A consumer toy brand wants a ready-to-fly mini quadcopter with propeller guards, made for it under contract. Its buyers are children and beginners who fly in living rooms and calm gardens, hit walls often and give up on a craft that breaks in the first week. The craft should stand on a table unaided and show which end is the nose in a dim room. Damaged guards and propellers must be replaceable at home with ordinary household tools.

It flies from the brand's existing 2.4 GHz hand transmitter. The cell comes out for charging on the brand's USB lead, which ends in a keyed two-pole connector of 2.0 mm pitch. Expect 0 to 40 °C, carpet fluff and hair.

The maker is a contract toy manufacturer with its own plastics, toolmaking, metalworking and assembly departments, and the trade's usual suppliers of electronics, motors, hardware, textiles, printing and packaging.

| Need | Target or limit |
|---|---|
| Yearly volume | 200,000 |
| Plan size over everything | 220 x 220 mm at most |
| Height standing | 50 mm at most |
| Flying mass | 45 g |
| Supply | one 3.7 V rechargeable cell |
| Power in hover | 6 W |
| Flight on one charge | 0.13 h (about 8 minutes) |
| Full-throttle lift at 3.7 V | at least 1.2 times the weight |
| Bump into a wall, anywhere on a guard | 1 m/s without a guard touching a blade |
| Reaching the cell | by hand, 10 N at most |
| Life | 100 flights |
| Toy safety | EN 71-1, EN IEC 62115 |

**Design reasoning**

**Eight minutes from one small cell**

The energy budget comes first. 6 W for 0.13 h is 0.78 Wh, or 211 mAh at 3.7 V. A 250 mAh pouch of about 7 g holds 0.93 Wh, so it suffices if the craft really hovers on 6 W.

Hover power depends on propeller area. At 45 g each rotor lifts 0.11 N. The ideal power is T^1.5/√(2ρA): 0.31 W for an 85 mm propeller, but 0.58 W for a 46 mm one of the kind that small motors drive directly. I take 85 mm. With rotors 67 mm out along diagonal arms, neighbouring axes are 94.8 mm apart and the discs clear each other by almost 10 mm.

Large, slow propellers don't suit a small motor. A 7 x 20 mm coreless motor of 14,000 rpm/V gives 0.68 mN m per ampere and has about 1.1 Ω (3.7 V / 3.3 A stalled). At 45 g and an assumed 40 % rotor efficiency, a propeller needs about 1.0 mN m. Driven directly, that takes 1.5 A and wastes 2.5 W in each winding, 10 W in all. So I gear it: 9 teeth into 33, 3.67 to 1.

**Two shafts 7.35 mm apart**

The module is 0.35, which puts the shafts 7.35 mm apart. Teeth this small forgive little: I estimate the contact ratio at 1.34, and at 1.16 if the centres open by 0.1 mm. That decides the frame. A crossed fibreglass plate, 153 mm across with arms 10 x 1.6 mm, weighs about 9 g before it has a single motor clamp, bearing holder, canopy or battery cage, and the separate holders would add their errors to the gear centres. I use two hollow ABS shells instead. The upper one carries motor socket and bearing tube in the same moulding, so one tool sets the centres.

The motor stands shaft up, with its can hanging in a slotted pod of the lower shell. The pods double as landing feet, and three ribs in each cradle the can's lower end.

The rotor turns on a stainless pin of 1.16 mm in two bought sintered bronze bushes of 1.2 mm bore, which span 11.2 mm end to end. The play of 0.04 mm tilts a blade tip by 0.04 × 42.5/11.2 = 0.15 mm. The pin's head takes the lift against the lower bush, with 0.3 mm end float. At peak torque the tooth force is 1.8 mN m / 5.78 mm = 0.31 N. A blocked rotor raises it to 3.3 × 0.68/1.58 = 1.4 N, or about 1.4/(1 × 0.35 × 0.25) = 16 MPa at a tooth's root, against a yield strength of 40 MPa or more; shocks are left to the life test. The gear is acetal and the pinion nylon. The propeller sits on the gear's long stub, with two keys for torque and one screw to hold it.

**Cell, catch and connector in 37 mm**

The battery box is 37 mm long at its rim. A 32 mm cell laid fore and aft would leave no room for the catch or connector. Laid across, it takes 20.5 mm of that length. The hairpin catch then fits in front of it, and the mated connector stands on edge in a cubby behind. A 1.5 mm foam pad takes up most of the cell's width tolerance.

The door hinges at the tail on a 1.1 mm steel pin and snaps shut at the nose. The barb overlaps its ledge by 0.75 mm. A straight spring finger 5.3 mm high and 1.1 mm thick would strain 1.5 × 1.1 × 0.75/5.3² = 4.4 %, too much for ABS that is bent at every charge. The spring therefore rises to a hairpin and comes down again, which gives it length. Its own strain has still to be worked out.

**Keeping walls off the blades**

A full ring around each propeller is the obvious guard. At this rail radius, though, rings would be 103 mm across on axes 94.8 mm apart, and would collide. They would also add nearly 4 g. Walls come from outside, so each guard covers only the outer 94°, on two struts. Its rail lies about 3 mm below the blade tips and reaches 9 mm beyond them. It is polypropylene, which bends where ABS would crack. Two dowels carry knocks into the lower shell, and the guard's fork stays clear of the bearing tube, so a bump doesn't bear on the tube that sets the gear centres.

**Making the pieces**

At 200,000 a year every plastic piece is injection moulded. The shells part flat at the seam. The upper one needs no slides, because vents and switch slot are shut off between the mould halves; the lower one needs two for the hinge eyes. The shells' skin is 0.9 mm along the arms. From the gate in the crown the melt runs about 77 mm to an arm's tip, 85 times the wall; at 0.7 mm it would be 110 times. The extra grams should help the shell to fill, which a flow study must confirm; the brand has yet to accept them. Rotor pins are cold headed from stainless wire, the hinge pin is cut from it, and the foam is die cut. Motors, bushes, connectors, screws, switch and lamps are bought.

**Wiring**

One 28 x 26 mm board hangs from two posts under the dome. Each motor's pair of 0.5 mm wires runs up its pod and through the hollow arm, is wedged beside a locating peg, and ends in a keyed plug under the board, rated 1.5 A against 0.95 A at full throttle. The battery lead is laced through two holes in the board, so a tug doesn't reach the solder. The slide switch is rated for only 0.5 A, so it works a transistor that cuts motors and logic together. The controller holds the total under 4 A, within the connector's 4.5 A, and stops all motors when one takes 1.5 A for half a second. Blue lamps in front and red behind shine through slots in the arms. The aerial is a quarter-wave wire along one arm.

**Putting it together**

Everything builds into the upturned or upright upper shell: bushes, then motors with their pinions, then pins, with the gears pressed on from above. The teeth are pointed where they slide into mesh, so a gear turns the free pinion into place. The soldered board follows, then the motor plugs. The lower shell closes over them with four screws near the body. The four guard screws also close the arm tips. Propellers, foam, connector and cell come next; the door and its pin are last. A guard or a propeller later comes off with one screw. Dots on blades and pods, one or two, show which propeller belongs where.

**Against the brief**

- Plan size: met, 199 mm square over the balls at the guards' ends, against 220.
- Height: met, 43 mm against 50, standing unaided on its four pods.
- Mass: missed. Frame 19 g, motors 12.5, cell and connector 7.4, rotors 5.2, guards 4, board and its parts 2, hardware 1.4: about 52 g against 45. A thinner shell may not fill: would the brand accept up to 56 g, additions included, and the hover power? Of those 4 g the larger cell takes 7 × 0.31/0.25 - 7 = 1.7 g, which leaves 2.3 g for stiffer guards, gear covers and second catch; their weight is still to be checked.
- Supply: met, one 3.7 V cell.
- Hover power: missed. At 52 g each rotor needs about 1.2 mN m at 7,800 rpm. I estimate 2.1 A from the cell, and 2.1 × 3.7 = 7.8 W. At 56 g, the most that lift allows with the additions below, it is 7.8 × (56/52)^1.5 = 8.7 W.
- Flight time: missed narrowly on that estimate. 0.25 Ah / 2.1 A = 0.12 h, about 7 minutes. At 8.7 W it needs a cell of at least 8.7 × 0.13/3.7 = 0.31 Ah and a deeper tray, for which there is room under the door.
- Lift at 3.7 V: to be tested. With 9,000 rpm expected, (9,000/7,800)² = 1.3 times the weight. For 1.2 times, the craft may weigh 52 × 1.3/1.2 = 56 g, additions included. That leaves no reserve on an estimated speed, so the lift must be measured before the additions are settled.
- Wall bump: missed at the ends by my estimate, the rest to be tested. The middle of a rail should stand about 1.1 m/s, or 1.1 × √(52/56) = 1.06 m/s at 56 g, but a rail's end reaches the blade at roughly a third of the force. The motor cut-off limits the harm only if the blade stays caught for half a second. Each guard needs stiffer struts, and a brace from each strut to its end of the rail, so that the ends become at least three times as stiff; their shape and mass have to be worked out.
- Reaching the cell: by hand, yes; the catch's force, estimated at 7 N, is to be tested. With the second catch, the two together may take 10 N at most.
- Home repair, nose and tail, charging lead: not yet shown. The screws' crosses are about 1.3 mm wide and need a precision screwdriver, which the pack must include. The blue and red lamps shine out under the arms, so their view from above must be checked in a dim room. The keyed 2.0 mm connector has the right pitch and poles, but the brand must confirm its lead's type and polarity.
- Transmitter link, 0 to 40 °C, fluff and hair: to be tested. The gears lie open on top of the arms, so hair can reach them. Each pair needs a cover. Guards and propellers need an impact grade of polypropylene, since plain grades turn brittle near 0 °C.
- Life: to be tested over 100 × 0.13 h = 13 h, with wall hits and falls. Gear teeth and motor brushes are the likely limits; the motor's supplier must state its brush life at 0.65 × 56/52 = 0.7 A, the hover current at 56 g.
- Toy safety: to be tested. The guards leave the blades open from above, from below and on the inboard side, and the door opens without a tool; I would raise both with the test house early. A finger-proof cage would be too heavy: ribs of 1 mm², 8 mm apart, over and under an 88 mm disc weigh about 1.4 g, or 5.5 g for four rotors. For the first, pack and manual must therefore warn to keep fingers, hair and eyes away from the blades, and the test house must judge whether blunt polypropylene blades are safe enough; for the second, the door needs another catch, worked together with the present one.
- Volume: the moulded, headed and die-cut pieces suit 200,000 a year.

The main trade-off is the frame. Its wall thickness drives the mass, and the mass drives power and flight time.

The model that follows still lacks the stiffer guards, gear covers, second catch and larger cell. Please don't release it before all four are in and tested.

design.py (build123d, millimetres) builds the pieces and their assembly, and ends with product, the parts list, where each made piece names the folder of its shop programs. Its other words: bodies: what moves as one, the first standing still; joins: how the copies of a body hold; joints: a tree, each at 0 in the pose drawn; after: joints that move first; holds_by: the pair that keeps a setting, or hand, or load; lifted: off the floor for this move; stops: copies that meet at the end of a range; couples: gears, screws, belts and cables; cables: drawn only; order: each copy with the way it comes from, and how far; show: about six seconds of the product at work; comes_out: pulls right out; limbs: a latch, tab or flap that bends as part of its piece; yearly: how many are made in a year; spec: the ratings, loads, sizes and flows of such a product; drives: what moves each axis; balances: it walks, flies, swims or balances. Part 1 of 2:

FILE: design.py
import functools
import math
from bisect import bisect

from build123d import *


# ---------------------------------------------------------------- Layout
# A "station" is the distance from the centre along an arm. The tail is at +x.
ARMS = (45, 135, 225, 315)
CORNERS = ("rear right", "front right", "front left", "rear left")
SPIN = (-1, 1, -1, 1)                 # 1: anticlockwise from above
HANDS = ("A", "B", "A", "B")
MARK_D, MARK_H, MARK_PITCH = 1.1, 0.2, 1.8
BLADE_ANGLES = (49.5, 110, 131.5, 86.5)
ROTOR = 67                            # station of the rotor's axis
MODULE, GEAR_TEETH, PINION_TEETH = 0.35, 33, 9
MOTOR = ROTOR - MODULE * (GEAR_TEETH + PINION_TEETH) / 2
SEAM = 25.5                           # height of the joint between the shells
WALL, RIB, FLAT, FLOOR, STOUT = 0.9, 0.9, 1, 1.1, 1.25               # skins; ribs; flat walls; floors; where gates and knocks come
DRAFT, RIB_DRAFT, SHUT_OFF = 1, 0.6, 3                               # degrees: walls; ribs and bosses; where steel meets steel
SKY = 45                              # above every moulding
SCREW_D, PILOT_D, CLEAR_D, HEAD_D, BOSS_D = 1.4, 1.1, 1.6, 3.2, 3    # tapping screws, their holes and bosses

# ---------------------------------------------------------------- Skin
# From the waist to an arm's tip: station, half width, station at which that section meets the spine, fullness
RIM = [(14.1, 14.1, 0, 5.2), (17.5, 11.6, 2.5, 4.6), (22, 9.8, 10, 3.6), (30, 7.8, 23, 2.7), (40, 5.8, 37, 2.5), (50, 4.7, 49, 2.6),
       (56, 5.7, 56.5, 3.2), (61, 7.4, 62, 4.8), (66, 8.2, 65.4, 6), (71, 7.2, 67, 6), (75, 4.1, 67.7, 5.5), (76.6, 0, 68, 5.5)]
# Distance from the centre, height
CROWN = [(-12, 36.8), (0, 37.3), (12, 36.8), (25, 35.3), (40, 33.2), (54, 31.4), (67, 30.6), (78, 30.2)]
KEEL = [(-20, 16.5), (0, 15.5), (20, 16.5), (30, 18), (40, 19.6), (50, 20.7), (60, 21.2), (78, 21.5)]
DOME_WALL, DOME_R = 1.1, (17, 25)     # the dome's wall as a share of the arms', and where it runs out into theirs
SKIN_LEAN = 0.05                      # draft at the seam, mm a mm

# ---------------------------------------------------------------- Upper shell
DECK = 28.8                           # floor of the gear well
WELL_R, WELL_TAIL_R, WELL_DRAFT, PINION_HOLE_D = 6.4, 3.5, 20, 5.6
VENTS = [(26.6, 31), (28.6, 30.8), (30.6, 30.6), (32.6, 30.4)]       # station, height of the roof
VENT_W, VENT_IN, VENT_SILL = 1, 1.8, 27.6
SLOT_X, SLOT_W, SLOT_SILL, SLOT_ROOF = 17.6, 5.2, 28.85, 31.55       # for the switch's knob
SOCKET_Z, TUBE_D, TUBE_Z = 24.8, 3.8, 18.4                           # motor socket and bearing tube
ROOT, ROOT_Z = 29.8, 24.5             # shell screw: station; end of its boss
PEG, PEG_Z = 48.6, 22.2               # locating peg: station; its end
NOSE, NOSE_Z, NOSE_TOP = 73.8, 23.9, 28                              # guard screw: station; ends of its pilot
CRUSH_RIBS, CRUSH_R, CRUSH, SEAT_PLAY = 6, 0.5, 0.09, 0.1            # ribs that grip the motor's can
SHELL_PLAY = 0.4                      # round the bearing tubes that pass the lower shell; the pegs and the guard screws' bosses take less
TAB_W, TAB_DROP = 1.4, 1              # locating tabs at the nose and at both sides
CLIP_Y, CLIP_Z, WIRE_D, WIRE_Z = 2.75, 27.3, 0.5, 28.7               # a nib beside each peg wedges the motor's wires against it
GATE_LAND_D, LEADER_L = 14, 20        # a flat under the crown spreads the melt, and a low rib leads it toward each arm

# ---------------------------------------------------------------- Lower shell and door
POD = 59
FOOT_R, FOOT_H, FOOT_HOLE_D, POD_R, POD_TOP_R, POD_STEP = 4, 3.2, 2, 5.3, 6.1, 5
POD_SLOTS, POD_SLOT_ARC, POD_SLOT_TOP = (66, 108), 22, 19.5          # degrees from outboard, degrees wide, height
POD_WINDOW_W, POD_WINDOW_Z = 3.6, 12.5                               # behind the rotor pin
GILLS, GILL_IN, GILL_Z, GILL_SKEW = [(32.4, 1.6), (36, 1.4), (39.4, 1.2)], 2.6, 23.3, 30   # slots under the arms: station, width
CRADLE, CRADLE_PLAY = (0, 120, -120), 0.1                            # ribs round each motor's lower end, degrees from outboard
LOW_RIB, FLANK_RIBS, FLANK_RIB_PITCH = 0.3, 4, 2.8                   # low ribs stiffen each pod beside its slots, and the box's flanks
LEG, LEG_SEAT_L, LEG_SEAT_W, LEG_SEAT_Z, LEG_HEX, LEG_DEPTH = 37.7, 10.6, 5.4, 20.5, 3.2, 2.8
LEG_PIP, LEG_PIP_D = 44, 1.2
PEG_SINK_D, PEG_SINK_Z, PEG_BOSS_Z, NOSE_BOSS_D = 4, 21.8, 22.9, 4.4
# Battery box: height, half length, half width in the middle and at the corners
DOOR_Z, DOOR_RIM = 8.2, 13
BOX = [(DOOR_Z, 16.9, 18.8, 19.8), (DOOR_RIM, 18.5, 19.2, 21.8), (SEAM, 18.9, 19.5, 26.5)]
BOX_CORNER, BOX_SIDE = 2.2, 1.1       # the second makes up for the lean of the sides
HINGE_X, KNUCKLE_R, LUG_Y, LUG_W, HINGE_PLAY, RECESS_X, RECESS_Z = 19.8, 1.5, 7, 2, 0.2, 18.1, 20.5   # the wall is recessed between the lugs
CUP_W, HOOD_W, KNUCKLE_BORE = 1.3, 1.2, 1.25                         # each knuckle of the door: a cup under the pin beside a hood over it
KNUCKLE_W, PIN_STOP_Y, PIN_STOP_W, PIN_STOP_R = CUP_W + HOOD_W, 10.9, 1.8, 1.1
KNUCKLE_Y = LUG_Y - HINGE_PLAY - KNUCKLE_W / 2
HINGE_PIN_D, HINGE_PIN_L, HINGE_PIN_CHAMFER, HINGE_PRESS = 1.1, 23, 0.2, 0.01   # knurled in one eye
HINGE_PIN_Y = PIN_STOP_Y - HINGE_PLAY - HINGE_PIN_L / 2
NOTCH_DEPTH, HEEL_Z, DOOR_OPEN = 2.8, 8.5, 180                       # the open door's heels rest on the lugs
DOOR_RIB_Z, DOOR_RIB_Y, DOOR_OUTER_RIB_Y = 10.7, 4.4, 12             # 0.4 under the cell, which may swell
LATCH_W, LATCH_ROOT, LATCH_SLIT, DISH_R, DISH_DEPTH, NAIL_NOTCH_R = 13, -13.1, 0.7, 7.2, 1.5, 1.7
LATCH_X, LATCH_TOP, LATCH_T, SPRING_W = -16.25, 20.5, 1.1, 9         # the catch's hairpin spring
BARB_Z, BARB, LATCH_GAP, BARB_DIP, CATCH_BEND = 14.4, 0.85, 0.1, 0.3, 9   # its barb, which dips as it swings back
LEDGE_X, LEDGE_Z, PRESS_PAD_Z = LATCH_X - LATCH_GAP, BARB_Z - BARB_DIP, DOOR_RIM - 0.4
DOOR_PAD_X, DOOR_PAD_Y, DOOR_PAD_D, DOOR_PAD_H = 14.8, 17.2, 3.2, 0.3

# ---------------------------------------------------------------- Drive
MOTOR_D, MOTOR_L, SHAFT_D, SHAFT_OUT = 7, 20, 1, 4                   # 0720 coreless motor
MOTOR_Z = DECK - FLOOR
PRESS, PINION_PRESS, BUSH_PRESS, END_FLOAT = 0.04, 0.03, 0.03, 0.3
PIN_D, PIN_TOP, PIN_HEAD_D, PIN_HEAD_H = 1.16, 33.2, 2.1, 0.5        # ground 0.04 under the bushes' bore
KNURL_D, KNURL_Z = 1.05, 30.4         # stepped down, so that the knurl's crests pass the bushes
BUSH_D, BUSH_BORE, BUSH_L, FLANGE_D, FLANGE_H = 2, 1.2, 1.6, 2.8, 0.4
BUSH_SEAT_D, BUSH_SEAT_L, TUBE_BORE = BUSH_D - BUSH_PRESS, BUSH_L + 0.2, 1.7
PIN_Z = TUBE_Z - FLANGE_H - END_FLOAT
SHIFT, ADDENDUM, DEDENDUM, PRESSURE_ANGLE = 0.3, 1, 1.25, 20         # the pinion takes the shift
BACKLASH = 0.07                       # off the gear's teeth
PINION_LEAD, GEAR_LEAD, LEAD_CUT = 0.8, 0.3, 0.35                    # the teeth are pointed at the ends that slide into mesh
GEAR_Z, GEAR_W, COLLAR_D, COLLAR_H = DECK + FLANGE_H, 1.3, 6.8, 0.3
PINION_W = 3                          # pressed over the shaft's knurl, flush with its end
PINION_Z = MOTOR_Z + SHAFT_OUT - PINION_W
POCKET_IN, POCKET_OUT, POCKET_DEPTH = 2, 4.5, 0.5                    # a ring under the gear, in which its gates lie
STUB_D, STUB_TOP, STUB_PLAY = 2.8, 39.4, 0.1                         # the propeller's seat on the gear
KEY_D, KEY_W, KEY_TOP, STUB_PILOT = 3.5, 1.2, 34, 4.7                # its two keys end below the screw

# ---------------------------------------------------------------- Propeller
PROP_R, HUB_D, HUB_TOP, CAP_D, BLADE_Z, SCREW_SEAT = 42.5, 5.3, 43, 7.2, 39.9, 40.3
HUB_Z, CONING = GEAR_Z + GEAR_W + COLLAR_H, 1
# Radius, middle of the chord, blade angle, camber, thickness; the edges are blunt
BLADE = [(0, 0, 0, 0, 1.1), (11, -2.4, 19, 0.016, 0.78), (22, -2.1, 17, 0.02, 0.72), (33, -1.6, 14, 0.02, 0.7), (44, -1.2, 11, 0.02, 0.7)]
ROOT_HALF, WAIST_X, SHOULDER, TIP_LEAD, TIP_TRAIL = 4.3, 3.6, (10.5, -9.2), (34.5, 2.9), (42.1, -5.4)
BLADE_MARK_X = 6.5

# ---------------------------------------------------------------- Guard
RAIL_R, RAIL_Z, RAIL_ARC, RAIL_W, BEAD_D, BALL_D = 49.8, 35, 47, 3.3, 2.2, 4.8
GUARD_Z, WEB, STRUT_ANGLE, BASE_R, FORK_X = 20.3, 0.75, 29.5, 5, -0.4
RAIL_BLEND, BEAD_H = 1.5, 2           # the height of the bead
STRUT = [(0, 2.5, 15), (21, 3.15, 21), (RAIL_R, 1.5, 35)]            # radius, half width, height at which that holds
STRUT_RISE = [(10.5, GUARD_Z), (18, 23.4), (30, 29.5), (40, 33.9), (47, RAIL_Z + WEB / 2)]   # radius, top of the web
WINDOW = [(14.4, 1.8), (34.2, 0.8)]                                  # radius, half width
# Ribs under the struts' edges follow the bending moment: their depth at each radius of the rise, and how much less it is at the fork
EDGE_RIB_W, RIB_DEPTHS, FORK_RISE = 0.7, (3.4, 3.4, 2, 0.9, 0.5), 1.6
PIP, PIP_D, GUARD_BOSS_D, GUARD_SEAT, FORK_PLAY = 38, 2, 4.8, 19.1, 0.6
DOWEL_X, DOWEL_Y, DOWEL_D, DOWEL_H, DOWEL_PLAY, DOWEL_SEAT_Z = 2.9, 3.3, 2, 1.8, 0.08, 22.5   # two dowels lead knocks into the lower shell, past the bearing tube

# ---------------------------------------------------------------- Electrics
BOARD_L, BOARD_W, BOARD_T, BOARD_CUT, BOARD_TOP = 28, 26, 0.8, 3.5, 28
BOARD_Z = BOARD_TOP - BOARD_T
BOARD_SCREWS = [(-0.6, 10.9), (-0.6, -10.9)]
HEADER_X, HEADER_Y, HEADER_L, HEADER_W, HEADER_H = 5.5, 11.2, 4.25, 3.2, 4.2   # PicoBlade 53047-0210, two under each long side
HEADER_PITCH, HEADER_PIN_Y, HEADER_HOLE_D, HEADER_MATED, HEADER_GRIP = 1.25, -0.45, 0.5, 5.7, 0.02
CELL_PAD_X, CELL_PAD_Y, AERIAL_PAD = -12.5, 1.3, (-12.6, -4.3)
LEAD_D, RELIEF_X, RELIEF_Y, RELIEF_D = 1, -12.7, 7.3, 1.1            # the battery lead is laced through two holes in the board, which take its pull
LAMP_PAD, LAMP, LAMP_Z, LAMP_PITCH, LAMP_LEG, LAMP_HOLE_D = 14.3, 34.5, 29.2, 2.54, 0.4, 0.8   # 3 mm LED between the gills
LAMP_SPLAY, BOARD_SHIFT = 3, 1.4      # its legs straddle the screw boss, with room for the board's last move
SWITCH_X, SWITCH_L, SWITCH_W = 12.5, 8.6, 4.4                        # SK-12D07 slide switch
# Its three terminals and the two tabs of its frame: place, size along x, hole
SWITCH_PINS = [(2, 0.5, 0.9), (0, 0.5, 0.9), (-2, 0.5, 0.9), (4.1, 1.2, 1.5), (-4.1, 1.2, 1.5)]
KNOB, KNOB_TIP, SWITCH_TRAVEL = 2, SWITCH_X + SWITCH_W / 2 + 5, 2
CELL_L, CELL_W, CELL_H = 32, 20.5, 7.3                               # 702030 pouch with its protection board, at its largest; it lies across the craft
CELL_X, CELL_Z, BAY_PLAY = 0.85, 11.1, 0.3
FOAM_H, FOAM_W, FOAM_T, FOAM_R, FOAM_SQUEEZE = 5, 13, 1.5, 1, 0.5    # takes up the play of any cell from 20 to 20.5 wide
BAY_L, BAY_W, BAY_X = CELL_L + 2 * BAY_PLAY, CELL_W + FOAM_T - FOAM_SQUEEZE, CELL_X - (FOAM_T - FOAM_SQUEEZE) / 2
BAY_TOP, TRAY_Z, END_STOP_W = CELL_Z + CELL_H, 15.8, 9               # the flat tray that the cell lies in, its rim and its end stops
TRAY_VENT_L, TRAY_VENT_W, TRAY_VENT_PITCH, TRAY_RIB_H = 19, 4.6, 7.3, 0.5   # four vents, and a rib on each bar beside them
TRAY_TOP, FOAM_Z = BAY_TOP + WALL, (BAY_TOP + DOOR_RIM) / 2
SOCKET_L, SOCKET_W, SOCKET_H = 9, 6, 4.4                             # two-pole wire connector
PLUG_L, PLUG_W, PLUG_H, PLUG_OUT, PLUG_PITCH = 8, 4.4, 2.6, 3, 2
CUBBY_X0, CUBBY_X1 = BAY_X + BAY_W / 2 + STOUT + 0.05, RECESS_X - STOUT + 0.05   # it lies on edge in a cubby behind the cell
MATED_L, PLUG_X, PLUG_Z = SOCKET_L + PLUG_OUT, (CUBBY_X0 + CUBBY_X1) / 2, BAY_TOP - SOCKET_W / 2 - 0.1
TAIL_Y, TAIL_R, TAIL_Z = 18.3, 3.3, TRAY_Z - 1.4                     # the cell's leads swing round its corner, through a notch in the tray's rear wall
CELL_OUT = 9.3                                                       # the way until two fingers have the cell


# ================================================================ Shapes that several pieces use
def tan(degrees):
    return math.tan(math.radians(degrees))


def polar(radius, degrees):
    return radius * math.cos(math.radians(degrees)), radius * math.sin(math.radians(degrees))


def eased(table, x):
    """The values at x on a smooth curve through a table's rows; the first column is x."""
    k = min(max(bisect([row[0] for row in table], x) - 1, 0), len(table) - 2)
    before, a, b, after = (table[min(max(k + i, 0), len(table) - 1)] for i in (-1, 0, 1, 2))
    step = b[0] - a[0]
    t = (x - a[0]) / step
    slopes = [((b[i] - before[i]) / (b[0] - before[0]), (after[i] - a[i]) / (after[0] - a[0])) for i in range(1, len(a))]
    return [p + (q - p) * t * t * (3 - 2 * t) + step * t * (1 - t) * ((1 - t) * m - t * n) for p, q, (m, n) in zip(a[1:], b[1:], slopes)]


def turned(*profile):
    """A solid of revolution about z from its corners (radius, height)."""
    with BuildPart() as part:
        with BuildSketch(Plane.XZ):
            with BuildLine():
                Polyline(*profile, close=True)
            make_face()
        revolve(axis=Axis.Z)
    return part.part


def post(d, z0, z1, draft=DRAFT):
    """A round post or core pin, d across at z0, that widens toward z1."""
    return turned((0, z0), (d / 2, z0), (d / 2 + abs(z1 - z0) * tan(draft), z1), (0, z1))


def pad(length, width, z0, z1, draft=DRAFT, corner=0.0, x=0.0, y=0.0):
    """A block, length by width at z0, that widens toward z1; corners of half the width make it an oval."""
    with BuildPart() as part:
        for z, grow in ((z0, 0), (z1, abs(z1 - z0) * tan(draft))):
            with BuildSketch(Plane.XY.offset(z)), Locations((x, y)):
                if corner == width / 2:
                    SlotOverall(length + 2 * grow, width + 2 * grow)
                elif corner:
                    RectangleRounded(length + 2 * grow, width + 2 * grow, corner + grow)
                else:
                    Rectangle(length + 2 * grow, width + 2 * grow)
        loft(ruled=True)
    return part.part


def pilot(z0, z1):
    """A pilot hole for a tapping screw, with a lead-in at its mouth z0."""
    way, mouth = math.copysign(0.3, z1 - z0), PILOT_D / 2 + 0.05
    return turned((0, z0), (mouth + 0.15, z0), (mouth, z0 + way), (mouth - abs(z1 - z0) * tan(0.8), z1), (0, z1))


def pear_face(x0, r0, x1, r1):
    """Two circles on the x axis, joined by their tangents."""
    angle = math.degrees(math.acos((r0 - r1) / (x1 - x0)))
    (ax, ay), (bx, by) = polar(r0, angle), polar(r1, angle)
    with BuildSketch() as sketch:
        with BuildLine():
            ThreePointArc((x0 + ax, ay), (x0 - r0, 0), (x0 + ax, -ay))
            Line((x0 + ax, -ay), (x1 + bx, -by))
            ThreePointArc((x1 + bx, -by), (x1 + r1, 0), (x1 + bx, by))
            Line((x1 + bx, by), (x0 + ax, ay))
        make_face()
    return sketch.sketch


def pear(tail_r, head_r, z0, z1, draft):
    """A pear-shaped block round the motor and the rotor of an arm that lies along x; it widens toward z1."""
    with BuildPart() as part:
        for z, grow in ((z0, 0), (z1, (z1 - z0) * tan(draft))):
            with BuildSketch(Plane.XY.offset(z)):
                add(pear_face(MOTOR, tail_r + grow, ROTOR, head_r + grow))
        loft(ruled=True)
    return part.part


def on_arms(station=0):
    """The four places at one station, each with its x outboard."""
    return PolarLocations(station, len(ARMS), ARMS[0])


def at_arm(arm, station, across=0.0):
    """The x and y of a place on an arm."""
    (x, y), (u, v) = polar(station, arm), polar(across, arm + 90)
    return x + u, y + v


def place(arm, station, z=0.0, turn=None):
    """On an arm, with x outboard or at the angle turn."""
    return Location((*at_arm(arm, station), z), (0, 0, arm if turn is None else turn))


def marks(hand):
    """The places of the dots that tell the two hands apart."""
    return GridLocations(1, MARK_PITCH, 1, "AB".index(hand) + 1)


def on_dowels():
    """The two dowels of a guard, from its rotor's axis."""
    return Locations((DOWEL_X, DOWEL_Y), (DOWEL_X, -DOWEL_Y))


@functools.cache
def rim_line():
    """The outline at the seam, from the waist to the tip of an arm that lies along x."""
    return Edge.make_spline([(s, w) for s, w, *_ in RIM], [Vector(1, -1).normalized(), Vector(0, -1)], scale=False)


def on_rim(station, skew=0):
    """The eight places on the rim at one station, each with its x pointing inward, or by skew toward the arm's tip."""
    rim = rim_line()
    u = rim.param_at_point(rim.find_intersection_points(Axis((station, 0, 0), (0, 1, 0)))[0])
    lean = math.degrees(math.atan2((rim % u).Y, (rim % u).X))
    return Locations(*[Rot(0, 0, arm) * Pos(station, side * (rim @ u).Y) * Rot(0, 0, side * (lean - 90 + skew)) for arm in ARMS for side in (1, -1)])


@functools.cache
def skin(side, inset=0.0):
    """The solid body above (1) or below (-1) the seam, less inset all round: eight like patches, each half an arm."""
    rim, ridge = rim_line(), CROWN if side > 0 else KEEL
    rows = [(rim.param_at_point((s, w)), spine, fullness) for s, w, spine, fullness in RIM]
    net = []
    for u in (k / 60 for k in range(61)):
        spine, fullness = eased(rows, u)
        start, end = Vector(spine, 0), rim @ u + (rim % u).cross(Vector(0, 0, inset))
        net.append([])
        for out in (math.sin(k * math.pi / 60) for k in range(31)):
            flat = start + (end - start) * out
            dome = (side > 0) * min(max((DOME_R[1] - flat.length) / (DOME_R[1] - DOME_R[0]), 0), 1)
            rise = (abs(eased(ridge, flat.length)[0] - SEAM) - inset * (1 + dome * (DOME_WALL - 1))) * math.sqrt(max(1 - out ** fullness, 0))
            net[-1].append(flat - (end - start).normalized() * SKIN_LEAN * rise * out + Vector(0, 0, SEAM + side * rise))
    patch = Face.make_surface_from_array_of_points(net, tol=0.02, min_deg=3, max_deg=3)
    patches = [half.rotate(Axis.Z, arm) for arm in ARMS for half in (patch, patch.mirror(Plane.XZ))]
    seam = [edge for face in patches for edge in face.edges() if abs((edge @ 0.5).Z - SEAM) < 0.01]
    return Solid(Shell([*patches, Face(Wire(seam))])).fix()


# ================================================================ Upper shell
@functools.cache
def upper_openings():
    """What is sunk into the upper shell from above: gear wells, upper bush seats, vents and the switch's slot."""
    with BuildPart() as part:
        with on_arms():
            add(pear(WELL_TAIL_R, WELL_R, DECK, DECK + 4, WELL_DRAFT))
        with on_arms(MOTOR):
            add(post(PINION_HOLE_D, MOTOR_Z, DECK + 0.5))
        with on_arms(ROTOR):
            add(post(BUSH_SEAT_D, DECK - BUSH_SEAT_L, DECK, 0))
        for station, roof in VENTS:
            with on_rim(station):
                add(pad(2 * VENT_IN, VENT_W, VENT_SILL, roof + 3, 1.5, corner=0.4))
        add(pad(4, SLOT_W, SLOT_SILL, SLOT_ROOF + 4, SHUT_OFF, corner=0.4, x=SLOT_X + 2.15))
    return part.part


@functools.cache
def upper_reliefs():
    """What opens the vents and the switch's slot from inside, and leaves each a flat roof."""
    with BuildPart() as part:
        for station, roof in VENTS:
            with on_rim(station):
                add(pad(2, VENT_W - 0.1, roof, VENT_SILL + 0.5, 1.5, x=VENT_IN + 0.6))
        add(pad(2.4, SLOT_W - 0.4, SLOT_ROOF, SLOT_SILL + 0.1, x=SLOT_X - 0.9))
    return part.part


@functools.cache
def upper_limit():
    """All that lies under the middle of the upper shell's wall."""
    with BuildPart() as part:
        add(skin(1, WALL / 2))
        add(pad(150, 150, 0, SEAM, 0))
    return part.part


def flow_leader():
    """A low rib under the crown, along x."""
    under = [(r, eased(CROWN, r)[0] - WALL * DOME_WALL - LOW_RIB - 0.05) for r in (GATE_LAND_D / 2 - 1, (GATE_LAND_D / 2 + LEADER_L) / 2, LEADER_L)]
    with BuildPart() as part:
        with BuildSketch(Plane.XZ):
            with BuildLine():
                ThreePointArc(under)
                Polyline(under[-1], (LEADER_L + 1, SKY), (under[0][0] - 1, SKY), under[0])
            make_face()
        extrude(amount=RIB / 2, both=True)
    return part.part


def upper_fittings():
    """Inside the upper shell: decks on their ribs, motor sockets, bearing tubes, bosses, wire clips, tabs, a rib under the switch's slot, and the gate's land."""
    waist = math.hypot(*RIM[0][:2])
    with BuildPart() as part:
        with on_arms():
            add(pear(WELL_TAIL_R + FLAT + 0.3, WELL_R + 3, MOTOR_Z, SKY, DRAFT))
            add(pad(NOSE - MOTOR, RIB, SEAM + 0.5, DECK, x=(NOSE + MOTOR) / 2))
        for station, d, z in ((MOTOR, MOTOR_D + SEAT_PLAY + 2 * WALL, SOCKET_Z), (ROTOR, TUBE_D, TUBE_Z), (NOSE, BOSS_D - 0.1, NOSE_Z)):
            with on_arms(station):
                add(post(d, z, DECK))
        for station, z in ((ROOT, ROOT_Z), (PEG, PEG_Z)):
            with on_arms(station):
                add(post(BOSS_D, z, SKY, RIB_DRAFT))
        with on_arms(PEG), GridLocations(1, 2 * CLIP_Y + 3, 1, 2):
            add(pad(RIB, 3, CLIP_Z, CLIP_Z + 4, 5))
        with PolarLocations(-waist, 3, -90, 270):
            add(pad(WALL + RIB + 0.3, TAB_W + 0.2, SEAM, SKY, x=(WALL + RIB + 0.3) / 2))
            add(pad(RIB - 0.1, TAB_W - 0.1, SEAM - TAB_DROP, SEAM, 5, x=WALL + RIB / 2 + 0.2))
        with Locations(*BOARD_SCREWS):
            add(post(BOSS_D, BOARD_TOP, SKY, RIB_DRAFT))
        add(pad(WALL + LOW_RIB, TAB_W, SEAM, SLOT_SILL, x=waist - (WALL + LOW_RIB) / 2))
        add(post(GATE_LAND_D, CROWN[1][1] - STOUT - 0.1, SKY))
        with on_arms():
            add(flow_leader())
        add(upper_limit(), mode=Mode.INTERSECT)
    return part.part


def motor_seat():
    """The room for a 7 mm motor can, less the crush ribs that grip it, with a lead-in."""
    bore = (MOTOR_D + SEAT_PLAY) / 2
    with BuildPart() as part:
        with BuildSketch(Plane.XY.offset(SOCKET_Z)):
            Circle(bore)
            with PolarLocations((MOTOR_D - CRUSH) / 2 + CRUSH_R, CRUSH_RIBS):
                Circle(CRUSH_R, mode=Mode.SUBTRACT)
        extrude(amount=MOTOR_Z - SOCKET_Z)
        add(turned((0, SOCKET_Z), (bore + 0.1, SOCKET_Z), (bore - 0.2, SOCKET_Z + 0.7), (0, SOCKET_Z + 0.7)))
    return part.part


def make_upper_shell():
    with BuildPart() as part:
        add(skin(1))
        add(skin(1, WALL), mode=Mode.SUBTRACT)
        add(upper_fittings())
        add(upper_openings(), mode=Mode.SUBTRACT)
        add(upper_reliefs(), mode=Mode.SUBTRACT)
        with on_arms(MOTOR):
            add(motor_seat(), mode=Mode.SUBTRACT)
        with on_arms(ROTOR):
            add(post(BUSH_SEAT_D, TUBE_Z, TUBE_Z + BUSH_SEAT_L, 0), mode=Mode.SUBTRACT)
            add(post(TUBE_BORE, DECK - BUSH_L, TUBE_Z + BUSH_L, 0.6), mode=Mode.SUBTRACT)
        # Each boss is cored up to the wall
        ceiling = lambda station: eased(CROWN, station)[0] - STOUT
        for station, z0, z1 in ((ROOT, ROOT_Z, ceiling(ROOT)), (PEG, PEG_Z, ceiling(PEG)), (NOSE, NOSE_Z, NOSE_TOP)):
            with on_arms(station):
                add(pilot(z0, z1), mode=Mode.SUBTRACT)
        with Locations(*BOARD_SCREWS):
            add(pilot(BOARD_TOP, ceiling(math.hypot(*BOARD_SCREWS[0])) - 0.3), mode=Mode.SUBTRACT)
    return part.part


# ================================================================ Lower shell
def battery_box(rows, inset):
    """The box between two rows of BOX, less inset at its sides: straight ends, hollow flanks, round corners."""
    with BuildPart() as part:
        for z, x, waist, y in rows:
            with BuildSketch(Plane.XY.offset(z)) as outline:
                with BuildLine():
                    for side in (1, -1):
                        ThreePointArc((-x, side * y), (0, side * waist), (x, side * y))
                        Line((side * x, y), (side * x, -y))
                make_face()
                fillet(outline.vertices(), BOX_CORNER)
                if inset:
                    offset(amount=-inset)
        loft(ruled=True)
    return part.part


def pod(inset):
    """A motor pod with its foot, less inset all round."""
    step, floor = inset / 2, inset * STOUT / WALL
    return turned((0, floor), (FOOT_R - 0.4 - step, floor), (FOOT_R - inset, max(0.4, floor + 0.1)), (FOOT_R + 0.1 - inset, FOOT_H + step),
                  (POD_R - inset, POD_STEP - 0.6 + step), (POD_TOP_R - inset, SEAM), (0, SEAM))


@functools.cache
def hull(inset=0.0):
    """The solid body under the seam with battery box and pods, less inset all round."""
    with BuildPart() as part:
        add(skin(-1, inset))
        add(battery_box(BOX[1:], inset * BOX_SIDE))
        with on_arms(POD):
            add(pod(inset))
    return part.part


@functools.cache
def lower_limit():
    """All that lies over the middle of the lower shell's wall."""
    with BuildPart() as part:
        add(hull(WALL / 2))
        add(pad(150, 150, SEAM, SKY, 0))
    return part.part


def pod_slots():
    """The slots that cool a motor; their sides are radial, so that the bars between them have square edges."""
    with BuildPart() as part:
        with BuildSketch(Plane.XY.offset(POD_SLOT_TOP)), Locations(*[Rot(0, 0, side * angle) for angle in POD_SLOTS for side in (1, -1)]):
            Polygon(*[polar(POD_R + out, side * POD_SLOT_ARC / 2) for out, side in ((-2, -1), (2, -1), (2, 1), (-2, 1))], align=None)
        extrude(amount=POD_SLOT_TOP - 1, dir=(0, 0, -1), taper=-0.6)
        add(post(2 * FOOT_R + 0.2, 0, SEAM, 1.5), mode=Mode.SUBTRACT)
    return part.part


@functools.cache
def lower_openings():
    """What is sunk into the lower shell from below: the cell's tray, the connector's cubby, slots, sockets and screw holes."""
    with BuildPart() as part:
        # The tray's rim is low but for the middle of its long walls: one carries the foam and backs the catch, one shields the cell from the connector
        add(pad(BAY_W + 2 * STOUT + 0.5, BAY_L + 2 * STOUT + 0.5, TRAY_Z, DOOR_RIM - 1, SHUT_OFF, x=BAY_X))
        add(pad(2 * BAY_W, MATED_L + 2 * FLAT, DOOR_RIM - 1, TRAY_Z, SHUT_OFF, x=BAY_X), mode=Mode.SUBTRACT)
        add(pad(BAY_W, BAY_L, BAY_TOP, DOOR_RIM - 1, x=BAY_X))
        with Locations((BAY_X, 0)), GridLocations(1, TRAY_VENT_PITCH, 1, 4):
            add(pad(TRAY_VENT_L, TRAY_VENT_W, TRAY_TOP, BAY_TOP - 0.5, 10, corner=TRAY_VENT_W / 2))
        # The cell's leads leave beside an end stop, and pass under the end of the rear wall
        beside = (BAY_W - END_STOP_W) / 2 - 0.5
        with Locations((BAY_X, 0)), GridLocations(END_STOP_W + beside, BAY_L + STOUT - 0.2, 2, 2):
            add(pad(beside, STOUT + 0.6, TRAY_TOP, DOOR_RIM - 1, SHUT_OFF))
        add(pad(STOUT + 0.2, 2 * LEAD_D + 0.1, TRAY_Z, DOOR_RIM - 1, SHUT_OFF, x=BAY_X + (BAY_W + STOUT) / 2, y=TAIL_Y - LEAD_D / 2))
        # The connector's cubby, with a notch for the wires at each end and a window in its roof
        add(pad(CUBBY_X1 - CUBBY_X0, MATED_L + BAY_PLAY, BAY_TOP, DOOR_RIM - 1, 0.6, x=PLUG_X))
        add(pad(2 * LEAD_D, MATED_L + 2 * FLAT + 1.5, BAY_TOP - 1.2, DOOR_RIM - 1, SHUT_OFF, x=PLUG_X))
        add(pad(CUBBY_X1 - CUBBY_X0 - 1, MATED_L - 3, TRAY_TOP, BAY_TOP - 0.5, 10, x=PLUG_X))
        # The recess between the hinge's lugs
        add(pad(6, 2 * LUG_Y, RECESS_Z, DOOR_RIM - 2, 0.6, x=RECESS_X + 3.1))
        with on_arms(POD):
            add(pod_slots())
            add(post(FOOT_HOLE_D, STOUT, -1))
        for arm, hand in zip(ARMS, HANDS):
            with Locations(place(arm, POD + (FOOT_R + FOOT_HOLE_D / 2) / 2 - 0.2)), marks(hand):
                add(post(MARK_D, MARK_H, -0.2, 20))
        for station, width in GILLS:
            with on_rim(station, GILL_SKEW):
                add(pad(2 * GILL_IN, width, GILL_Z, KEEL[3][1], SHUT_OFF, corner=0.4))
        with on_arms(LEG):
            add(pad(LEG_SEAT_L, LEG_SEAT_W, LEG_SEAT_Z, LEG_SEAT_Z - 3, corner=LEG_SEAT_W / 2))
        with BuildSketch(Plane.XY.offset(LEG_SEAT_Z)), on_arms(LEG):
            RegularPolygon(LEG_HEX / 2, 6, major_radius=False, rotation=30)
        extrude(amount=LEG_DEPTH, taper=DRAFT)
        with on_arms(ROOT):
            add(post(HEAD_D, ROOT_Z - 1, DOOR_RIM + 3))
            add(post(CLEAR_D, ROOT_Z, ROOT_Z - 1))
        with on_arms(PEG):
            add(post(PEG_SINK_D, PEG_SINK_Z, PEG_SINK_Z - 2))
        with on_arms(NOSE):
            add(post(CLEAR_D, NOSE_Z, GUARD_Z - 1))
        with on_arms(ROTOR), on_dowels():
            add(post(DOWEL_D + DOWEL_PLAY, DOWEL_SEAT_Z, GUARD_Z - 1, 0.6))
    return part.part


@functools.cache
def lower_shafts():
    """What is sunk into the lower shell from above: the holes for pegs, tubes and bosses, and the pods' windows."""
    with BuildPart() as part:
        for station, d, z in ((PEG, BOSS_D + SHELL_PLAY / 2, PEG_SINK_Z), (ROTOR, TUBE_D + SHELL_PLAY, GUARD_Z), (NOSE, BOSS_D + SHELL_PLAY / 2, NOSE_Z)):
            with on_arms(station):
                add(post(d, z, SEAM, SHUT_OFF))
        with on_arms(POD + POD_R):
            add(pad(2.6, POD_WINDOW_W - 0.3, POD_WINDOW_Z, SEAM))
    return part.part


def lower_fittings():
    """Inside the lower shell: the ribbed tray, stouter walls at hinge and catch, the cubby, the catch's ledge, bosses, leg sockets and the ribs that cradle each motor's lower end."""
    with BuildPart() as part:
        with Locations((BAY_X, 0)), GridLocations(FLANK_RIB_PITCH, 1, FLANK_RIBS, 1):
            add(pad(RIB - 0.2, 2 * BOX[2][3], RECESS_Z + 1.5, DOOR_RIM, RIB_DRAFT))
        with GridLocations(2 * BOX[1][1] - 1.6, 1, 2, 1):
            add(pad(2, 2 * BOX[1][3] - 2 * BOX_CORNER, KEEL[2][1] + 1, DOOR_RIM))
        add(pad(2, SPRING_W + 2, RECESS_Z, DOOR_RIM, x=0.8 - BOX[1][1]))
        add(battery_box(BOX[1:], WALL + LOW_RIB + 0.05), mode=Mode.SUBTRACT)
        with on_arms(POD):
            with PolarLocations(POD_R, 4, 45):
                add(pad(2.6, RIB - 0.3, RECESS_Z + 0.5, FOOT_H, RIB_DRAFT))
            add(pod(WALL + LOW_RIB), mode=Mode.SUBTRACT)
        with on_arms(POD), Locations(*[Rot(0, 0, angle) for angle in CRADLE]):
            add(pad(3.4, RIB, MOTOR_Z - MOTOR_L + 2.5, WALL / 2, 0.6, x=POD_R - 0.8))
        with on_arms(MOTOR):
            foot, r = MOTOR_Z - MOTOR_L - 0.3, (MOTOR_D + CRADLE_PLAY) / 2
            add(turned((0, foot), (r, foot), (r + 0.02, foot + 2), (r + 0.4, foot + 3), (0, foot + 3)), mode=Mode.SUBTRACT)
        add(pad(BAY_W + 2 * STOUT, BAY_L + 2 * STOUT, TRAY_TOP, DOOR_RIM, x=BAY_X))
        with Locations((BAY_X, 0)), GridLocations(1, TRAY_VENT_PITCH, 1, 5):
            add(pad(BAY_W + STOUT, RIB, TRAY_TOP + TRAY_RIB_H, TRAY_TOP))
        with Locations((BAY_X, 0)), GridLocations(BAY_W + STOUT, 1, 2, 1):
            add(pad(STOUT, 2 * BOX[2][3], TRAY_TOP, DOOR_RIM))
        add(pad(CUBBY_X1 - CUBBY_X0 + 2 * FLAT, MATED_L + BAY_PLAY + 2 * FLAT, TRAY_TOP, DOOR_RIM, 0.6, x=PLUG_X))
        add(pad(4, 2 * (LUG_Y + FLAT), RECESS_Z + FLOOR, DOOR_RIM, 0.6, x=CUBBY_X1 + 2))
        add(pad(2, SPRING_W + 1, LEDGE_Z, DOOR_RIM, x=LEDGE_X - 1))
        for station, d, z in ((ROOT, HEAD_D + 2 * WALL, ROOT_Z), (PEG, PEG_SINK_D + 2 * RIB, PEG_BOSS_Z), (NOSE, NOSE_BOSS_D - 0.4, NOSE_Z),
                              (LEG, LEG_HEX + 2 * WALL + 0.2, LEG_SEAT_Z + LEG_DEPTH + WALL)):
            with on_arms(station):
                add(post(d, z, DOOR_RIM + 3))
        with on_arms(ROTOR):
            add(pad(2 * DOWEL_X, 2 * DOWEL_Y + 1, DOWEL_SEAT_Z, GUARD_Z, x=DOWEL_X - 1))
            with on_dowels():
                add(post(DOWEL_D + 2 * RIB, DOWEL_SEAT_Z, GUARD_Z))
        with on_arms(LEG):
            add(pad(LEG_SEAT_L + 2 * WALL, LEG_SEAT_W + 2 * WALL, LEG_SEAT_Z + FLOOR, DOOR_RIM + 3, corner=LEG_SEAT_W / 2 + WALL - 0.5))
        add(lower_limit(), mode=Mode.INTERSECT)
    return part.part


def hinge_lugs():
    """Two ribs down the tail of the battery box that end in the hinge's eyes."""
    with BuildPart() as part:
        with BuildSketch(Plane.XZ):
            with BuildLine():
                eye = CenterArc((HINGE_X, DOOR_RIM), KNUCKLE_R, 180, 178)
                Polyline(eye @ 1, (HINGE_X + KNUCKLE_R + 0.2, SEAM - 1), (RECESS_X + 0.1, SEAM - 1), (RECESS_X + 0.1, DOOR_RIM), eye @ 0)
            make_face()
        extrude(amount=LUG_Y + LUG_W + 0.2, both=True)
        add(pad(8, 2 * (LUG_Y + LUG_W) - 0.2, DOOR_RIM - 2, SEAM, x=HINGE_X), mode=Mode.INTERSECT)
        add(pad(8, 2 * LUG_Y - 0.3, SEAM, DOOR_RIM - 2, 0.6, x=HINGE_X), mode=Mode.SUBTRACT)
    return part.part


def hinge_rod(d, length, y=0.0):
    """A round along the hinge, with its middle at y."""
    return Solid.make_cylinder(d / 2, length, Plane((HINGE_X, y - length / 2, DOOR_RIM), z_dir=(0, 1, 0)))


def make_lower_shell():
    with BuildPart() as part:
        add(hull())
        add(hinge_lugs())
        with on_arms(NOSE):
            add(post(NOSE_BOSS_D, GUARD_Z, NOSE_Z - 0.2))
        with on_arms(ROTOR), on_dowels():
            add(post(DOWEL_D + 2 * RIB, GUARD_Z, DOWEL_SEAT_Z - 0.2))
        with on_arms(LEG_PIP):
            keel = eased(KEEL, LEG_PIP)[0]
            add(post(LEG_PIP_D - 0.2, keel - 0.25, keel + 0.4, 15))
        add(hull(WALL), mode=Mode.SUBTRACT)
        add(lower_fittings())
        add(lower_openings(), mode=Mode.SUBTRACT)
        add(lower_shafts(), mode=Mode.SUBTRACT)
        add(hinge_rod(HINGE_PIN_D - HINGE_PRESS, HINGE_PIN_L), mode=Mode.SUBTRACT)
    return part.part


# ================================================================ Battery door
def door_dish(inset=0.0):
    """The thumb dish behind the catch, inset deeper."""
    ball_r = (DISH_R ** 2 + DISH_DEPTH ** 2) / (2 * DISH_DEPTH)
    with BuildPart() as part:
        with Locations((LATCH_ROOT, 0, DOOR_Z + DISH_DEPTH - ball_r)):
            Sphere(ball_r + inset, rotation=(90, 0, 0))
        add(pad(20, 30, DOOR_Z + 4, DOOR_Z - 1, SHUT_OFF, x=LATCH_ROOT + 10 - inset), mode=Mode.INTERSECT)
    return part.part


def door_body(inset):
    """The door's solid body, less inset at its sides and floor."""
    with BuildPart() as part:
        add(battery_box(BOX[:2], inset * BOX_SIDE))
        if inset:
            split(bisect_by=Plane.XY.offset(DOOR_Z + inset))
        add(door_dish(inset), mode=Mode.SUBTRACT)
    return part.part


def latch_gap():
    """The gap in the door's nose in which the catch's pad moves."""
    return pad(8, LATCH_W + 2 * LATCH_SLIT, DOOR_RIM + 1, DOOR_Z - 0.5, x=LATCH_ROOT - 3.95)


def hairpin(inset):
    """The catch's spring as a filled arch, less inset at its front, top and back."""
    front, rear, foot = LATCH_X + inset, LATCH_ROOT + LATCH_T - inset, DOOR_Z + WALL / 2 - inset
    r = (rear - front) / 2 - 0.1
    with BuildPart() as part:
        with BuildSketch(Plane.XZ):
            with BuildLine():
                arch = CenterArc(((front + rear) / 2, LATCH_TOP - inset - r), r, 0, 180)
                Polyline(arch @ 1, (front, PRESS_PAD_Z - 0.5), (front - 0.1 * bool(inset), foot), (rear + 0.1, foot), arch @ 0)
            make_face()
        extrude(amount=SPRING_W, both=True)
        add(pad(20, SPRING_W - 0.2, LATCH_TOP + 1, 0, x=LATCH_X), mode=Mode.INTERSECT)
    return part.part


def press_pad():
    """The catch's lower end, flush in the door's nose, where a fingertip presses it back."""
    nose, back = -BOX[1][1], LATCH_X + LATCH_T
    with BuildPart() as part:
        with BuildSketch(Plane.XZ):
            Polygon((nose + 0.1, PRESS_PAD_Z), (nose + 0.6, DOOR_Z + 0.7), (-BOX[0][1], DOOR_Z), (back - 0.7, DOOR_Z), (back + 0.03, PRESS_PAD_Z - 1), (back + 0.05, PRESS_PAD_Z), align=None)
        extrude(amount=LATCH_W, both=True)
        add(pad(20, LATCH_W - 0.3, DOOR_Z - 1, DOOR_RIM, x=LATCH_X), mode=Mode.INTERSECT)
    return part.part


def catch():
    """A hairpin spring that rises from the dish and comes down to its pad. Under a load on the door it leans on the tray, and its barb swings further over the ledge."""
    with BuildPart() as part:
        add(hairpin(0))
        add(hairpin(LATCH_T), mode=Mode.SUBTRACT)
        add(pad(8, LATCH_W, PRESS_PAD_Z - 0.2, 0, 0, x=LATCH_ROOT - 5), mode=Mode.SUBTRACT)
        add(pad(8, LATCH_W, DOOR_Z + DISH_DEPTH + 0.2, 0, 0, x=LATCH_ROOT), mode=Mode.SUBTRACT)
        with BuildSketch(Plane.XZ):
            Polygon((LATCH_X - BARB, BARB_Z), (LATCH_X + 0.5, BARB_Z), (LATCH_X + 0.5, BARB_Z + 2.6), (LATCH_X - BARB + 0.02, BARB_Z + 0.4), align=None)
        extrude(amount=SPRING_W / 2 - 0.2, both=True)
        add(press_pad())
    return part.part


def hinge_notches(floor):
    """The room for the shell's lugs in the door's rear wall."""
    with BuildPart() as part:
        with GridLocations(1, 2 * LUG_Y + LUG_W, 1, 2):
            add(pad(7, LUG_W + 0.4, floor, DOOR_RIM + 1, SHUT_OFF, x=HINGE_X))
    return part.part


def knuckle_slots(way):
    """What opens the knuckles' cups upward (1) or their hoods downward (-1), so that the mould's halves core the bore."""
    width = (CUP_W if way > 0 else HOOD_W) + 0.5
    middle = KNUCKLE_Y + (CUP_W - HOOD_W) / 2 - way * width / 2
    with BuildPart() as part:
        for y in (middle, -middle):
            add(hinge_rod(KNUCKLE_BORE, width, y))
            add(pad(KNUCKLE_BORE, width, DOOR_RIM, DOOR_RIM + way * 5, x=HINGE_X, y=y))
    return part.part

def make_door():
    notch_z, floor_z, gusset_x = DOOR_RIM - NOTCH_DEPTH, DOOR_Z + WALL / 2, CUBBY_X1 - 0.8
    with BuildPart() as part:
        add(door_body(0))
        add(door_body(WALL), mode=Mode.SUBTRACT)
        add(latch_gap(), mode=Mode.SUBTRACT)
        add(catch())
        with Locations((LATCH_ROOT - 0.3, 0)):
            add(post(2 * NAIL_NOTCH_R, DOOR_Z + DISH_DEPTH + 0.3, DOOR_Z, SHUT_OFF), mode=Mode.SUBTRACT)
        # The hinge: notches for the shell's lugs, a heel under each that stops the open door, two knuckles on gussets, and a stop for the pin
        with BuildSketch(Plane.XZ.offset(LUG_Y + LUG_W / 2), Plane.XZ.offset(-LUG_Y - LUG_W / 2)):
            with BuildLine():
                Polyline((HINGE_X - KNUCKLE_R - 0.08, HEEL_Z), (HINGE_X - KNUCKLE_R - 0.3, notch_z + 0.1), (BOX[0][1], notch_z + 0.1), (BOX[0][1] - 0.3, DOOR_Z + 0.1), close=True)
            make_face()
        extrude(amount=LUG_W / 2 + 0.3, both=True)
        add(hinge_notches(notch_z), mode=Mode.SUBTRACT)
        with BuildSketch(Plane.XZ.offset(KNUCKLE_Y), Plane.XZ.offset(-KNUCKLE_Y)):
            with BuildLine():
                eye = CenterArc((HINGE_X, DOOR_RIM), KNUCKLE_R + 0.05, -35, 215)
                Polyline(eye @ 1, (gusset_x + 0.1, DOOR_RIB_Z + 0.8), (gusset_x, floor_z), (BOX[0][1] + 0.2, floor_z), eye @ 0)
            make_face()
        extrude(amount=KNUCKLE_W / 2, both=True)
        add(knuckle_slots(1), mode=Mode.SUBTRACT)
        add(knuckle_slots(-1), mode=Mode.SUBTRACT)
        with BuildSketch(Plane.XZ.offset(-PIN_STOP_Y)):
            with BuildLine():
                eye = CenterArc((HINGE_X, DOOR_RIM), PIN_STOP_R, -45, 225)
                Polyline(eye @ 1, (BOX[1][1] - 0.5, DOOR_RIM - 0.2), (BOX[0][1] + 0.3, notch_z), eye @ 0)
            make_face()
        extrude(amount=-PIN_STOP_W)
        # Two ribs run from the gussets to the spring's root; they and two more keep the cell in, a fifth the connector
        with GridLocations(1, 2 * DOOR_RIB_Y, 1, 2):
            add(pad(gusset_x - LATCH_ROOT, FLAT, DOOR_RIB_Z, DOOR_Z + WALL, x=(gusset_x + LATCH_ROOT) / 2 + 0.6))
        with GridLocations(1, 2 * DOOR_OUTER_RIB_Y, 1, 2):
            add(pad(CELL_W - 7, FLAT, DOOR_RIB_Z, floor_z, x=CELL_X))
        add(pad(FLAT, MATED_L / 3, PLUG_Z - SOCKET_W / 2 - 0.3, floor_z, x=PLUG_X))
        add(door_dish(), mode=Mode.SUBTRACT)
        with GridLocations(2 * DOOR_PAD_X, 2 * DOOR_PAD_Y, 2, 2):
            add(post(DOOR_PAD_D, DOOR_Z - DOOR_PAD_H, DOOR_Z, 20))
    return part.part


def make_hinge_pin():
    with BuildPart() as part:
        Cylinder(HINGE_PIN_D / 2, HINGE_PIN_L)
        chamfer(part.edges().filter_by(GeomType.CIRCLE), HINGE_PIN_CHAMFER)
    return part.part


# ================================================================ Drive
def involute_teeth(count, shift, thinning, cut=0.0):
    """The outline of a spur gear with one tooth on +x; cut shortens its teeth."""
    pitch_r = MODULE * count / 2
    base_r = pitch_r * math.cos(math.radians(PRESSURE_ANGLE))
    tip_r, root_r = pitch_r + MODULE * (ADDENDUM + shift) - cut, pitch_r - MODULE * (DEDENDUM - shift)
    unwound = lambda r: math.degrees(math.sqrt((r / base_r) ** 2 - 1) - math.acos(base_r / r))
    at_base = math.degrees((MODULE * (math.pi / 2 + 2 * shift * tan(PRESSURE_ANGLE)) - thinning) / (2 * pitch_r)) + unwound(pitch_r)
    start_r, step = max(base_r, root_r), 360 / count
    flank = [(r, at_base - unwound(r)) for r in (start_r + (tip_r - start_r) * k for k in (0, 0.2, 0.55, 1))]
    with BuildSketch() as sketch:
        with BuildLine():
            for middle in (k * step for k in range(count)):
                for side in (1, -1):
                    Spline([polar(r, middle + side * half) for r, half in flank])
                    if root_r < base_r:
                        Line(polar(root_r, middle + side * at_base), polar(base_r, middle + side * at_base))
                ThreePointArc(polar(tip_r, middle - flank[-1][1]), polar(tip_r, middle), polar(tip_r, middle + flank[-1][1]))
                ThreePointArc(polar(root_r, middle + flank[0][1]), polar(root_r, middle + step / 2), polar(root_r, middle + step - flank[0][1]))
        make_face()
    return sketch.sketch


def keyed_stub(play):
    """The propeller's seat: a drafted round with two keys at its foot."""
    with BuildPart() as part:
        add(post(KEY_D + play, KEY_TOP + 2 * play, HUB_Z, 0.6))
        add(pad(2 * KEY_D, KEY_W + play, STUB_TOP, HUB_Z, 0.6), mode=Mode.INTERSECT)
        add(post(STUB_D + play, STUB_TOP, HUB_Z, 0.6))
    return part.part


def make_rotor_gear():
    with BuildPart() as part:
        with BuildSketch(Plane.XY.offset(GEAR_Z)):
            add(involute_teeth(GEAR_TEETH, -SHIFT, LEAD_CUT + BACKLASH, LEAD_CUT))
        with BuildSketch(Plane.XY.offset(GEAR_Z + GEAR_LEAD)):
            add(involute_teeth(GEAR_TEETH, -SHIFT, BACKLASH))
        loft(ruled=True)
        extrude(part.faces().sort_by(Axis.Z)[-1], amount=GEAR_W - GEAR_LEAD)
        add(post(COLLAR_D, HUB_Z, GEAR_Z + GEAR_W, 20))
        add(keyed_stub(0))
        chamfer(part.faces().sort_by(Axis.Z)[-1].edges(), 0.1)
        add(turned((POCKET_IN, GEAR_Z), (POCKET_IN + 0.2, GEAR_Z + POCKET_DEPTH), (POCKET_OUT - 0.2, GEAR_Z + POCKET_DEPTH), (POCKET_OUT, GEAR_Z)), mode=Mode.SUBTRACT)
        # The pin's shank centres the gear, its knurl holds it, and the bore's floor sets the end float
        shank, grip = PIN_D / 2, (KNURL_D - PRESS) / 2
        add(turned((0, GEAR_Z), (shank + 0.2, GEAR_Z), (shank, GEAR_Z + 0.3), (shank, KNURL_Z), (grip, KNURL_Z + 0.3), (grip, PIN_TOP), (0, PIN_TOP)), mode=Mode.SUBTRACT)
        add(pilot(STUB_TOP, STUB_TOP - STUB_PILOT), mode=Mode.SUBTRACT)
    return part.part


def make_pinion():
    with BuildPart() as part:
        bore, top = (SHAFT_D - PINION_PRESS) / 2, PINION_Z + PINION_W
        with BuildSketch(Plane.XY.offset(top - PINION_LEAD)):
            add(involute_teeth(PINION_TEETH, SHIFT, 0))
        with BuildSketch(Plane.XY.offset(top)):
            add(involute_teeth(PINION_TEETH, SHIFT, LEAD_CUT + BACKLASH, LEAD_CUT))
        loft(ruled=True)
        extrude(part.faces().sort_by(Axis.Z)[0], amount=PINION_W - PINION_LEAD)
        add(turned((0, PINION_Z), (bore + 0.15, PINION_Z), (bore, PINION_Z + 0.3), (bore, top), (0, top)), mode=Mode.SUBTRACT)
    return part.part


def pin_profile(shank_d):
    """The rotor pin's corners (radius, height), with a shank of that diameter."""
    head, shank, knurl, foot = PIN_HEAD_D / 2, shank_d / 2, KNURL_D / 2, PIN_Z - PIN_HEAD_H
    return [(0, foot), (head - 0.2, foot), (head, foot + 0.2), (head, PIN_Z), (shank, PIN_Z), (shank, KNURL_Z - 0.2), (knurl, KNURL_Z),
            (knurl, PIN_TOP - 0.3), (knurl - 0.15, PIN_TOP), (0, PIN_TOP)]


def make_rotor_pin():
    """Headed below, where it takes the lift; knurled where the gear is pressed on."""
    with BuildPart() as part:
        add(turned(*pin_profile(PIN_D)))
    return part.part


def make_bush():
    """The flange stands on z = 0, the shank points down; both ends of the bore have a lead-in."""
    bore = BUSH_BORE / 2
    with BuildPart() as part:
        add(turned((bore, FLANGE_H - 0.1), (bore + 0.1, FLANGE_H), (FLANGE_D / 2, FLANGE_H), (FLANGE_D / 2, 0), (BUSH_D / 2, 0),
                   (BUSH_D / 2, 0.3 - BUSH_L), (BUSH_D / 2 - 0.1, -BUSH_L), (bore + 0.1, -BUSH_L), (bore, 0.1 - BUSH_L)))
    return part.part


def make_motor():
    with BuildPart() as part:
        Cylinder(MOTOR_D / 2, MOTOR_L, align=(Align.CENTER, Align.CENTER, Align.MAX))
        chamfer(part.edges().filter_by(GeomType.CIRCLE), 0.3)
        add(post(2.4, 0, 0.3, 0))
        add(post(SHAFT_D + 0.04, 0.3, 2 - MOTOR_L, 0), mode=Mode.SUBTRACT)
    return part.part


def make_motor_shaft():
    # The knurl at its end isn't drawn
    with BuildPart() as part:
        add(post(SHAFT_D, 2 - MOTOR_L, SHAFT_OUT, 0))
        chamfer(part.edges().sort_by(Axis.Z)[-1], 0.15)
    return part.part


# ================================================================ Propeller
def camber_line(x, hand, reach, share):
    """Across the blade at x, reach to each side of its middle: the top (share 1), the mean line (0) or the underside (-1)."""
    both = [(-r, -y, -angle, camber, thick) for r, y, angle, camber, thick in BLADE[:0:-1]] + BLADE
    middle, angle, camber, thick = eased(both, x)
    height = lambda v: BLADE_Z + CONING * (x / PROP_R) ** 2 + (middle + v) * tan(angle) - camber * v * v + share * (thick / 2 - 0.0015 * v * v)
    pull = 2 * height(0) - (height(reach) + height(-reach)) / 2
    return [(x, hand * (middle + v), z) for v, z in ((-reach, height(-reach)), (0, pull), (reach, height(reach)))]


def propeller(hand):
    """Two blades along x; hand 1 lifts when it turns anticlockwise."""
    sections = []
    for x in range(-44, 45, 4):
        top, under = camber_line(x, hand, 8, 1), camber_line(x, hand, 8, -1)
        sections.append(Wire([Edge.make_bezier(*top), Edge.make_line(top[2], under[2]), Edge.make_bezier(*under[::-1]), Edge.make_line(under[0], top[0])]))
    with BuildPart() as part:
        add(Solid.make_loft(sections))
        with BuildSketch() as plan:
            with BuildLine():
                for way in (1, -1):
                    at = lambda x, y: (way * x, way * hand * y)
                    Line(at(-WAIST_X, ROOT_HALF), at(*TIP_LEAD))
                    Bezier(at(*TIP_LEAD), at(PROP_R - 2.5, TIP_LEAD[1] - 0.2), at(PROP_R + 0.6, 0.5), at(PROP_R - 0.1, TIP_TRAIL[1] + 1))
                    RadiusArc(at(PROP_R - 0.1, TIP_TRAIL[1] + 1), at(TIP_TRAIL[0] - 0.6, TIP_TRAIL[1]), hand * 1.1)
                    Polyline(at(TIP_TRAIL[0] - 0.6, TIP_TRAIL[1]), at(*SHOULDER), at(WAIST_X, -ROOT_HALF))
            make_face()
            fillet(plan.vertices().filter_by(lambda v: abs(v.X) < SHOULDER[0] + 1), 1.5)
        extrude(amount=SKY, dir=(0, 0, 1), mode=Mode.INTERSECT)
        # The screw clamps the hub's floor on the stub's end, so the hub stands clear of the gear; the keys carry the torque
        foot = HUB_Z + 2 * STUB_PLAY
        add(turned((0, foot), (HUB_D / 2 - 0.1, foot), (HUB_D / 2 + 0.05, BLADE_Z - 0.1), (CAP_D / 2, BLADE_Z - 0.1), (CAP_D / 2 - 0.05, BLADE_Z + 0.5),
                   (HUB_D / 2 + 0.2, BLADE_Z + 1.4), (HUB_D / 2, HUB_TOP - 0.4), (HUB_D / 2 - 0.3, HUB_TOP), (0, HUB_TOP)))
        add(keyed_stub(STUB_PLAY), mode=Mode.SUBTRACT)
        add(turned((0, foot), (STUB_D / 2 + 0.3, foot), (STUB_D / 2, foot + 0.6), (0, foot + 0.6)), mode=Mode.SUBTRACT)
        add(post(HEAD_D, SCREW_SEAT, HUB_TOP), mode=Mode.SUBTRACT)
        add(post(CLEAR_D, STUB_TOP, SCREW_SEAT, 0), mode=Mode.SUBTRACT)
        for dot in marks(HANDS[SPIN.index(hand)]).locations:
            x = BLADE_MARK_X + dot.position.Y
            _, y, z = Edge.make_bezier(*camber_line(x, hand, 8, 1)).position_at(0.5)
            with Locations((x, y)):
                add(post(MARK_D - 0.2, z + MARK_H + 0.1, z - 0.4, 10))
    return part.part


def make_propeller_a():
    return propeller(-1)


def make_propeller_b():
    return propeller(1)


# ================================================================ Guard
def dish(drop, reach=RAIL_R + 0.3, ribs=False):
    """All that lies under the guard's web or under its ribs, lowered by drop: flat at the arm, rising along the struts, flat at the rail."""
    rise = [(r, z - drop - depth * ribs) for (r, z), depth in zip(STRUT_RISE, RIB_DEPTHS)]
    with BuildPart() as part:
        with BuildSketch(Plane.XZ):
            with BuildLine():
                Spline(rise, tangents=[(1, 0.25), (1, 0)])
                Polyline(rise[-1], (reach, rise[-1][1]), (reach, 0), (0, 0), (0, rise[0][1] + FORK_RISE * ribs), rise[0])
            make_face()
        revolve(axis=Axis.Z)
    return part.part.rotate(Axis.Z, 180)


def strut_plan(inset, lean=0, z=0.0):
    """One strut along x, less inset at its edges, at the height z; its sides lean out (1) or in (-1) as they rise."""
    edge = [(r, half - inset + lean * (z - height) * tan(RIB_DRAFT)) for r, half, height in STRUT]
    with BuildSketch() as sketch:
        with BuildLine():
            for side in (1, -1):
                ThreePointArc([(r, side * half) for r, half in edge])
            for r, half in (edge[0], edge[-1]):
                Line((r, half), (r, -half))
        make_face()
    return sketch.sketch


def strut_block(inset, lean):
    """A tall, drafted block with a strut's outline."""
    with BuildPart() as part:
        for z in (GUARD_Z - 10, SKY):
            with BuildSketch(Plane.XY.offset(z)):
                add(strut_plan(inset, lean, z))
        loft(ruled=True)
    return part.part
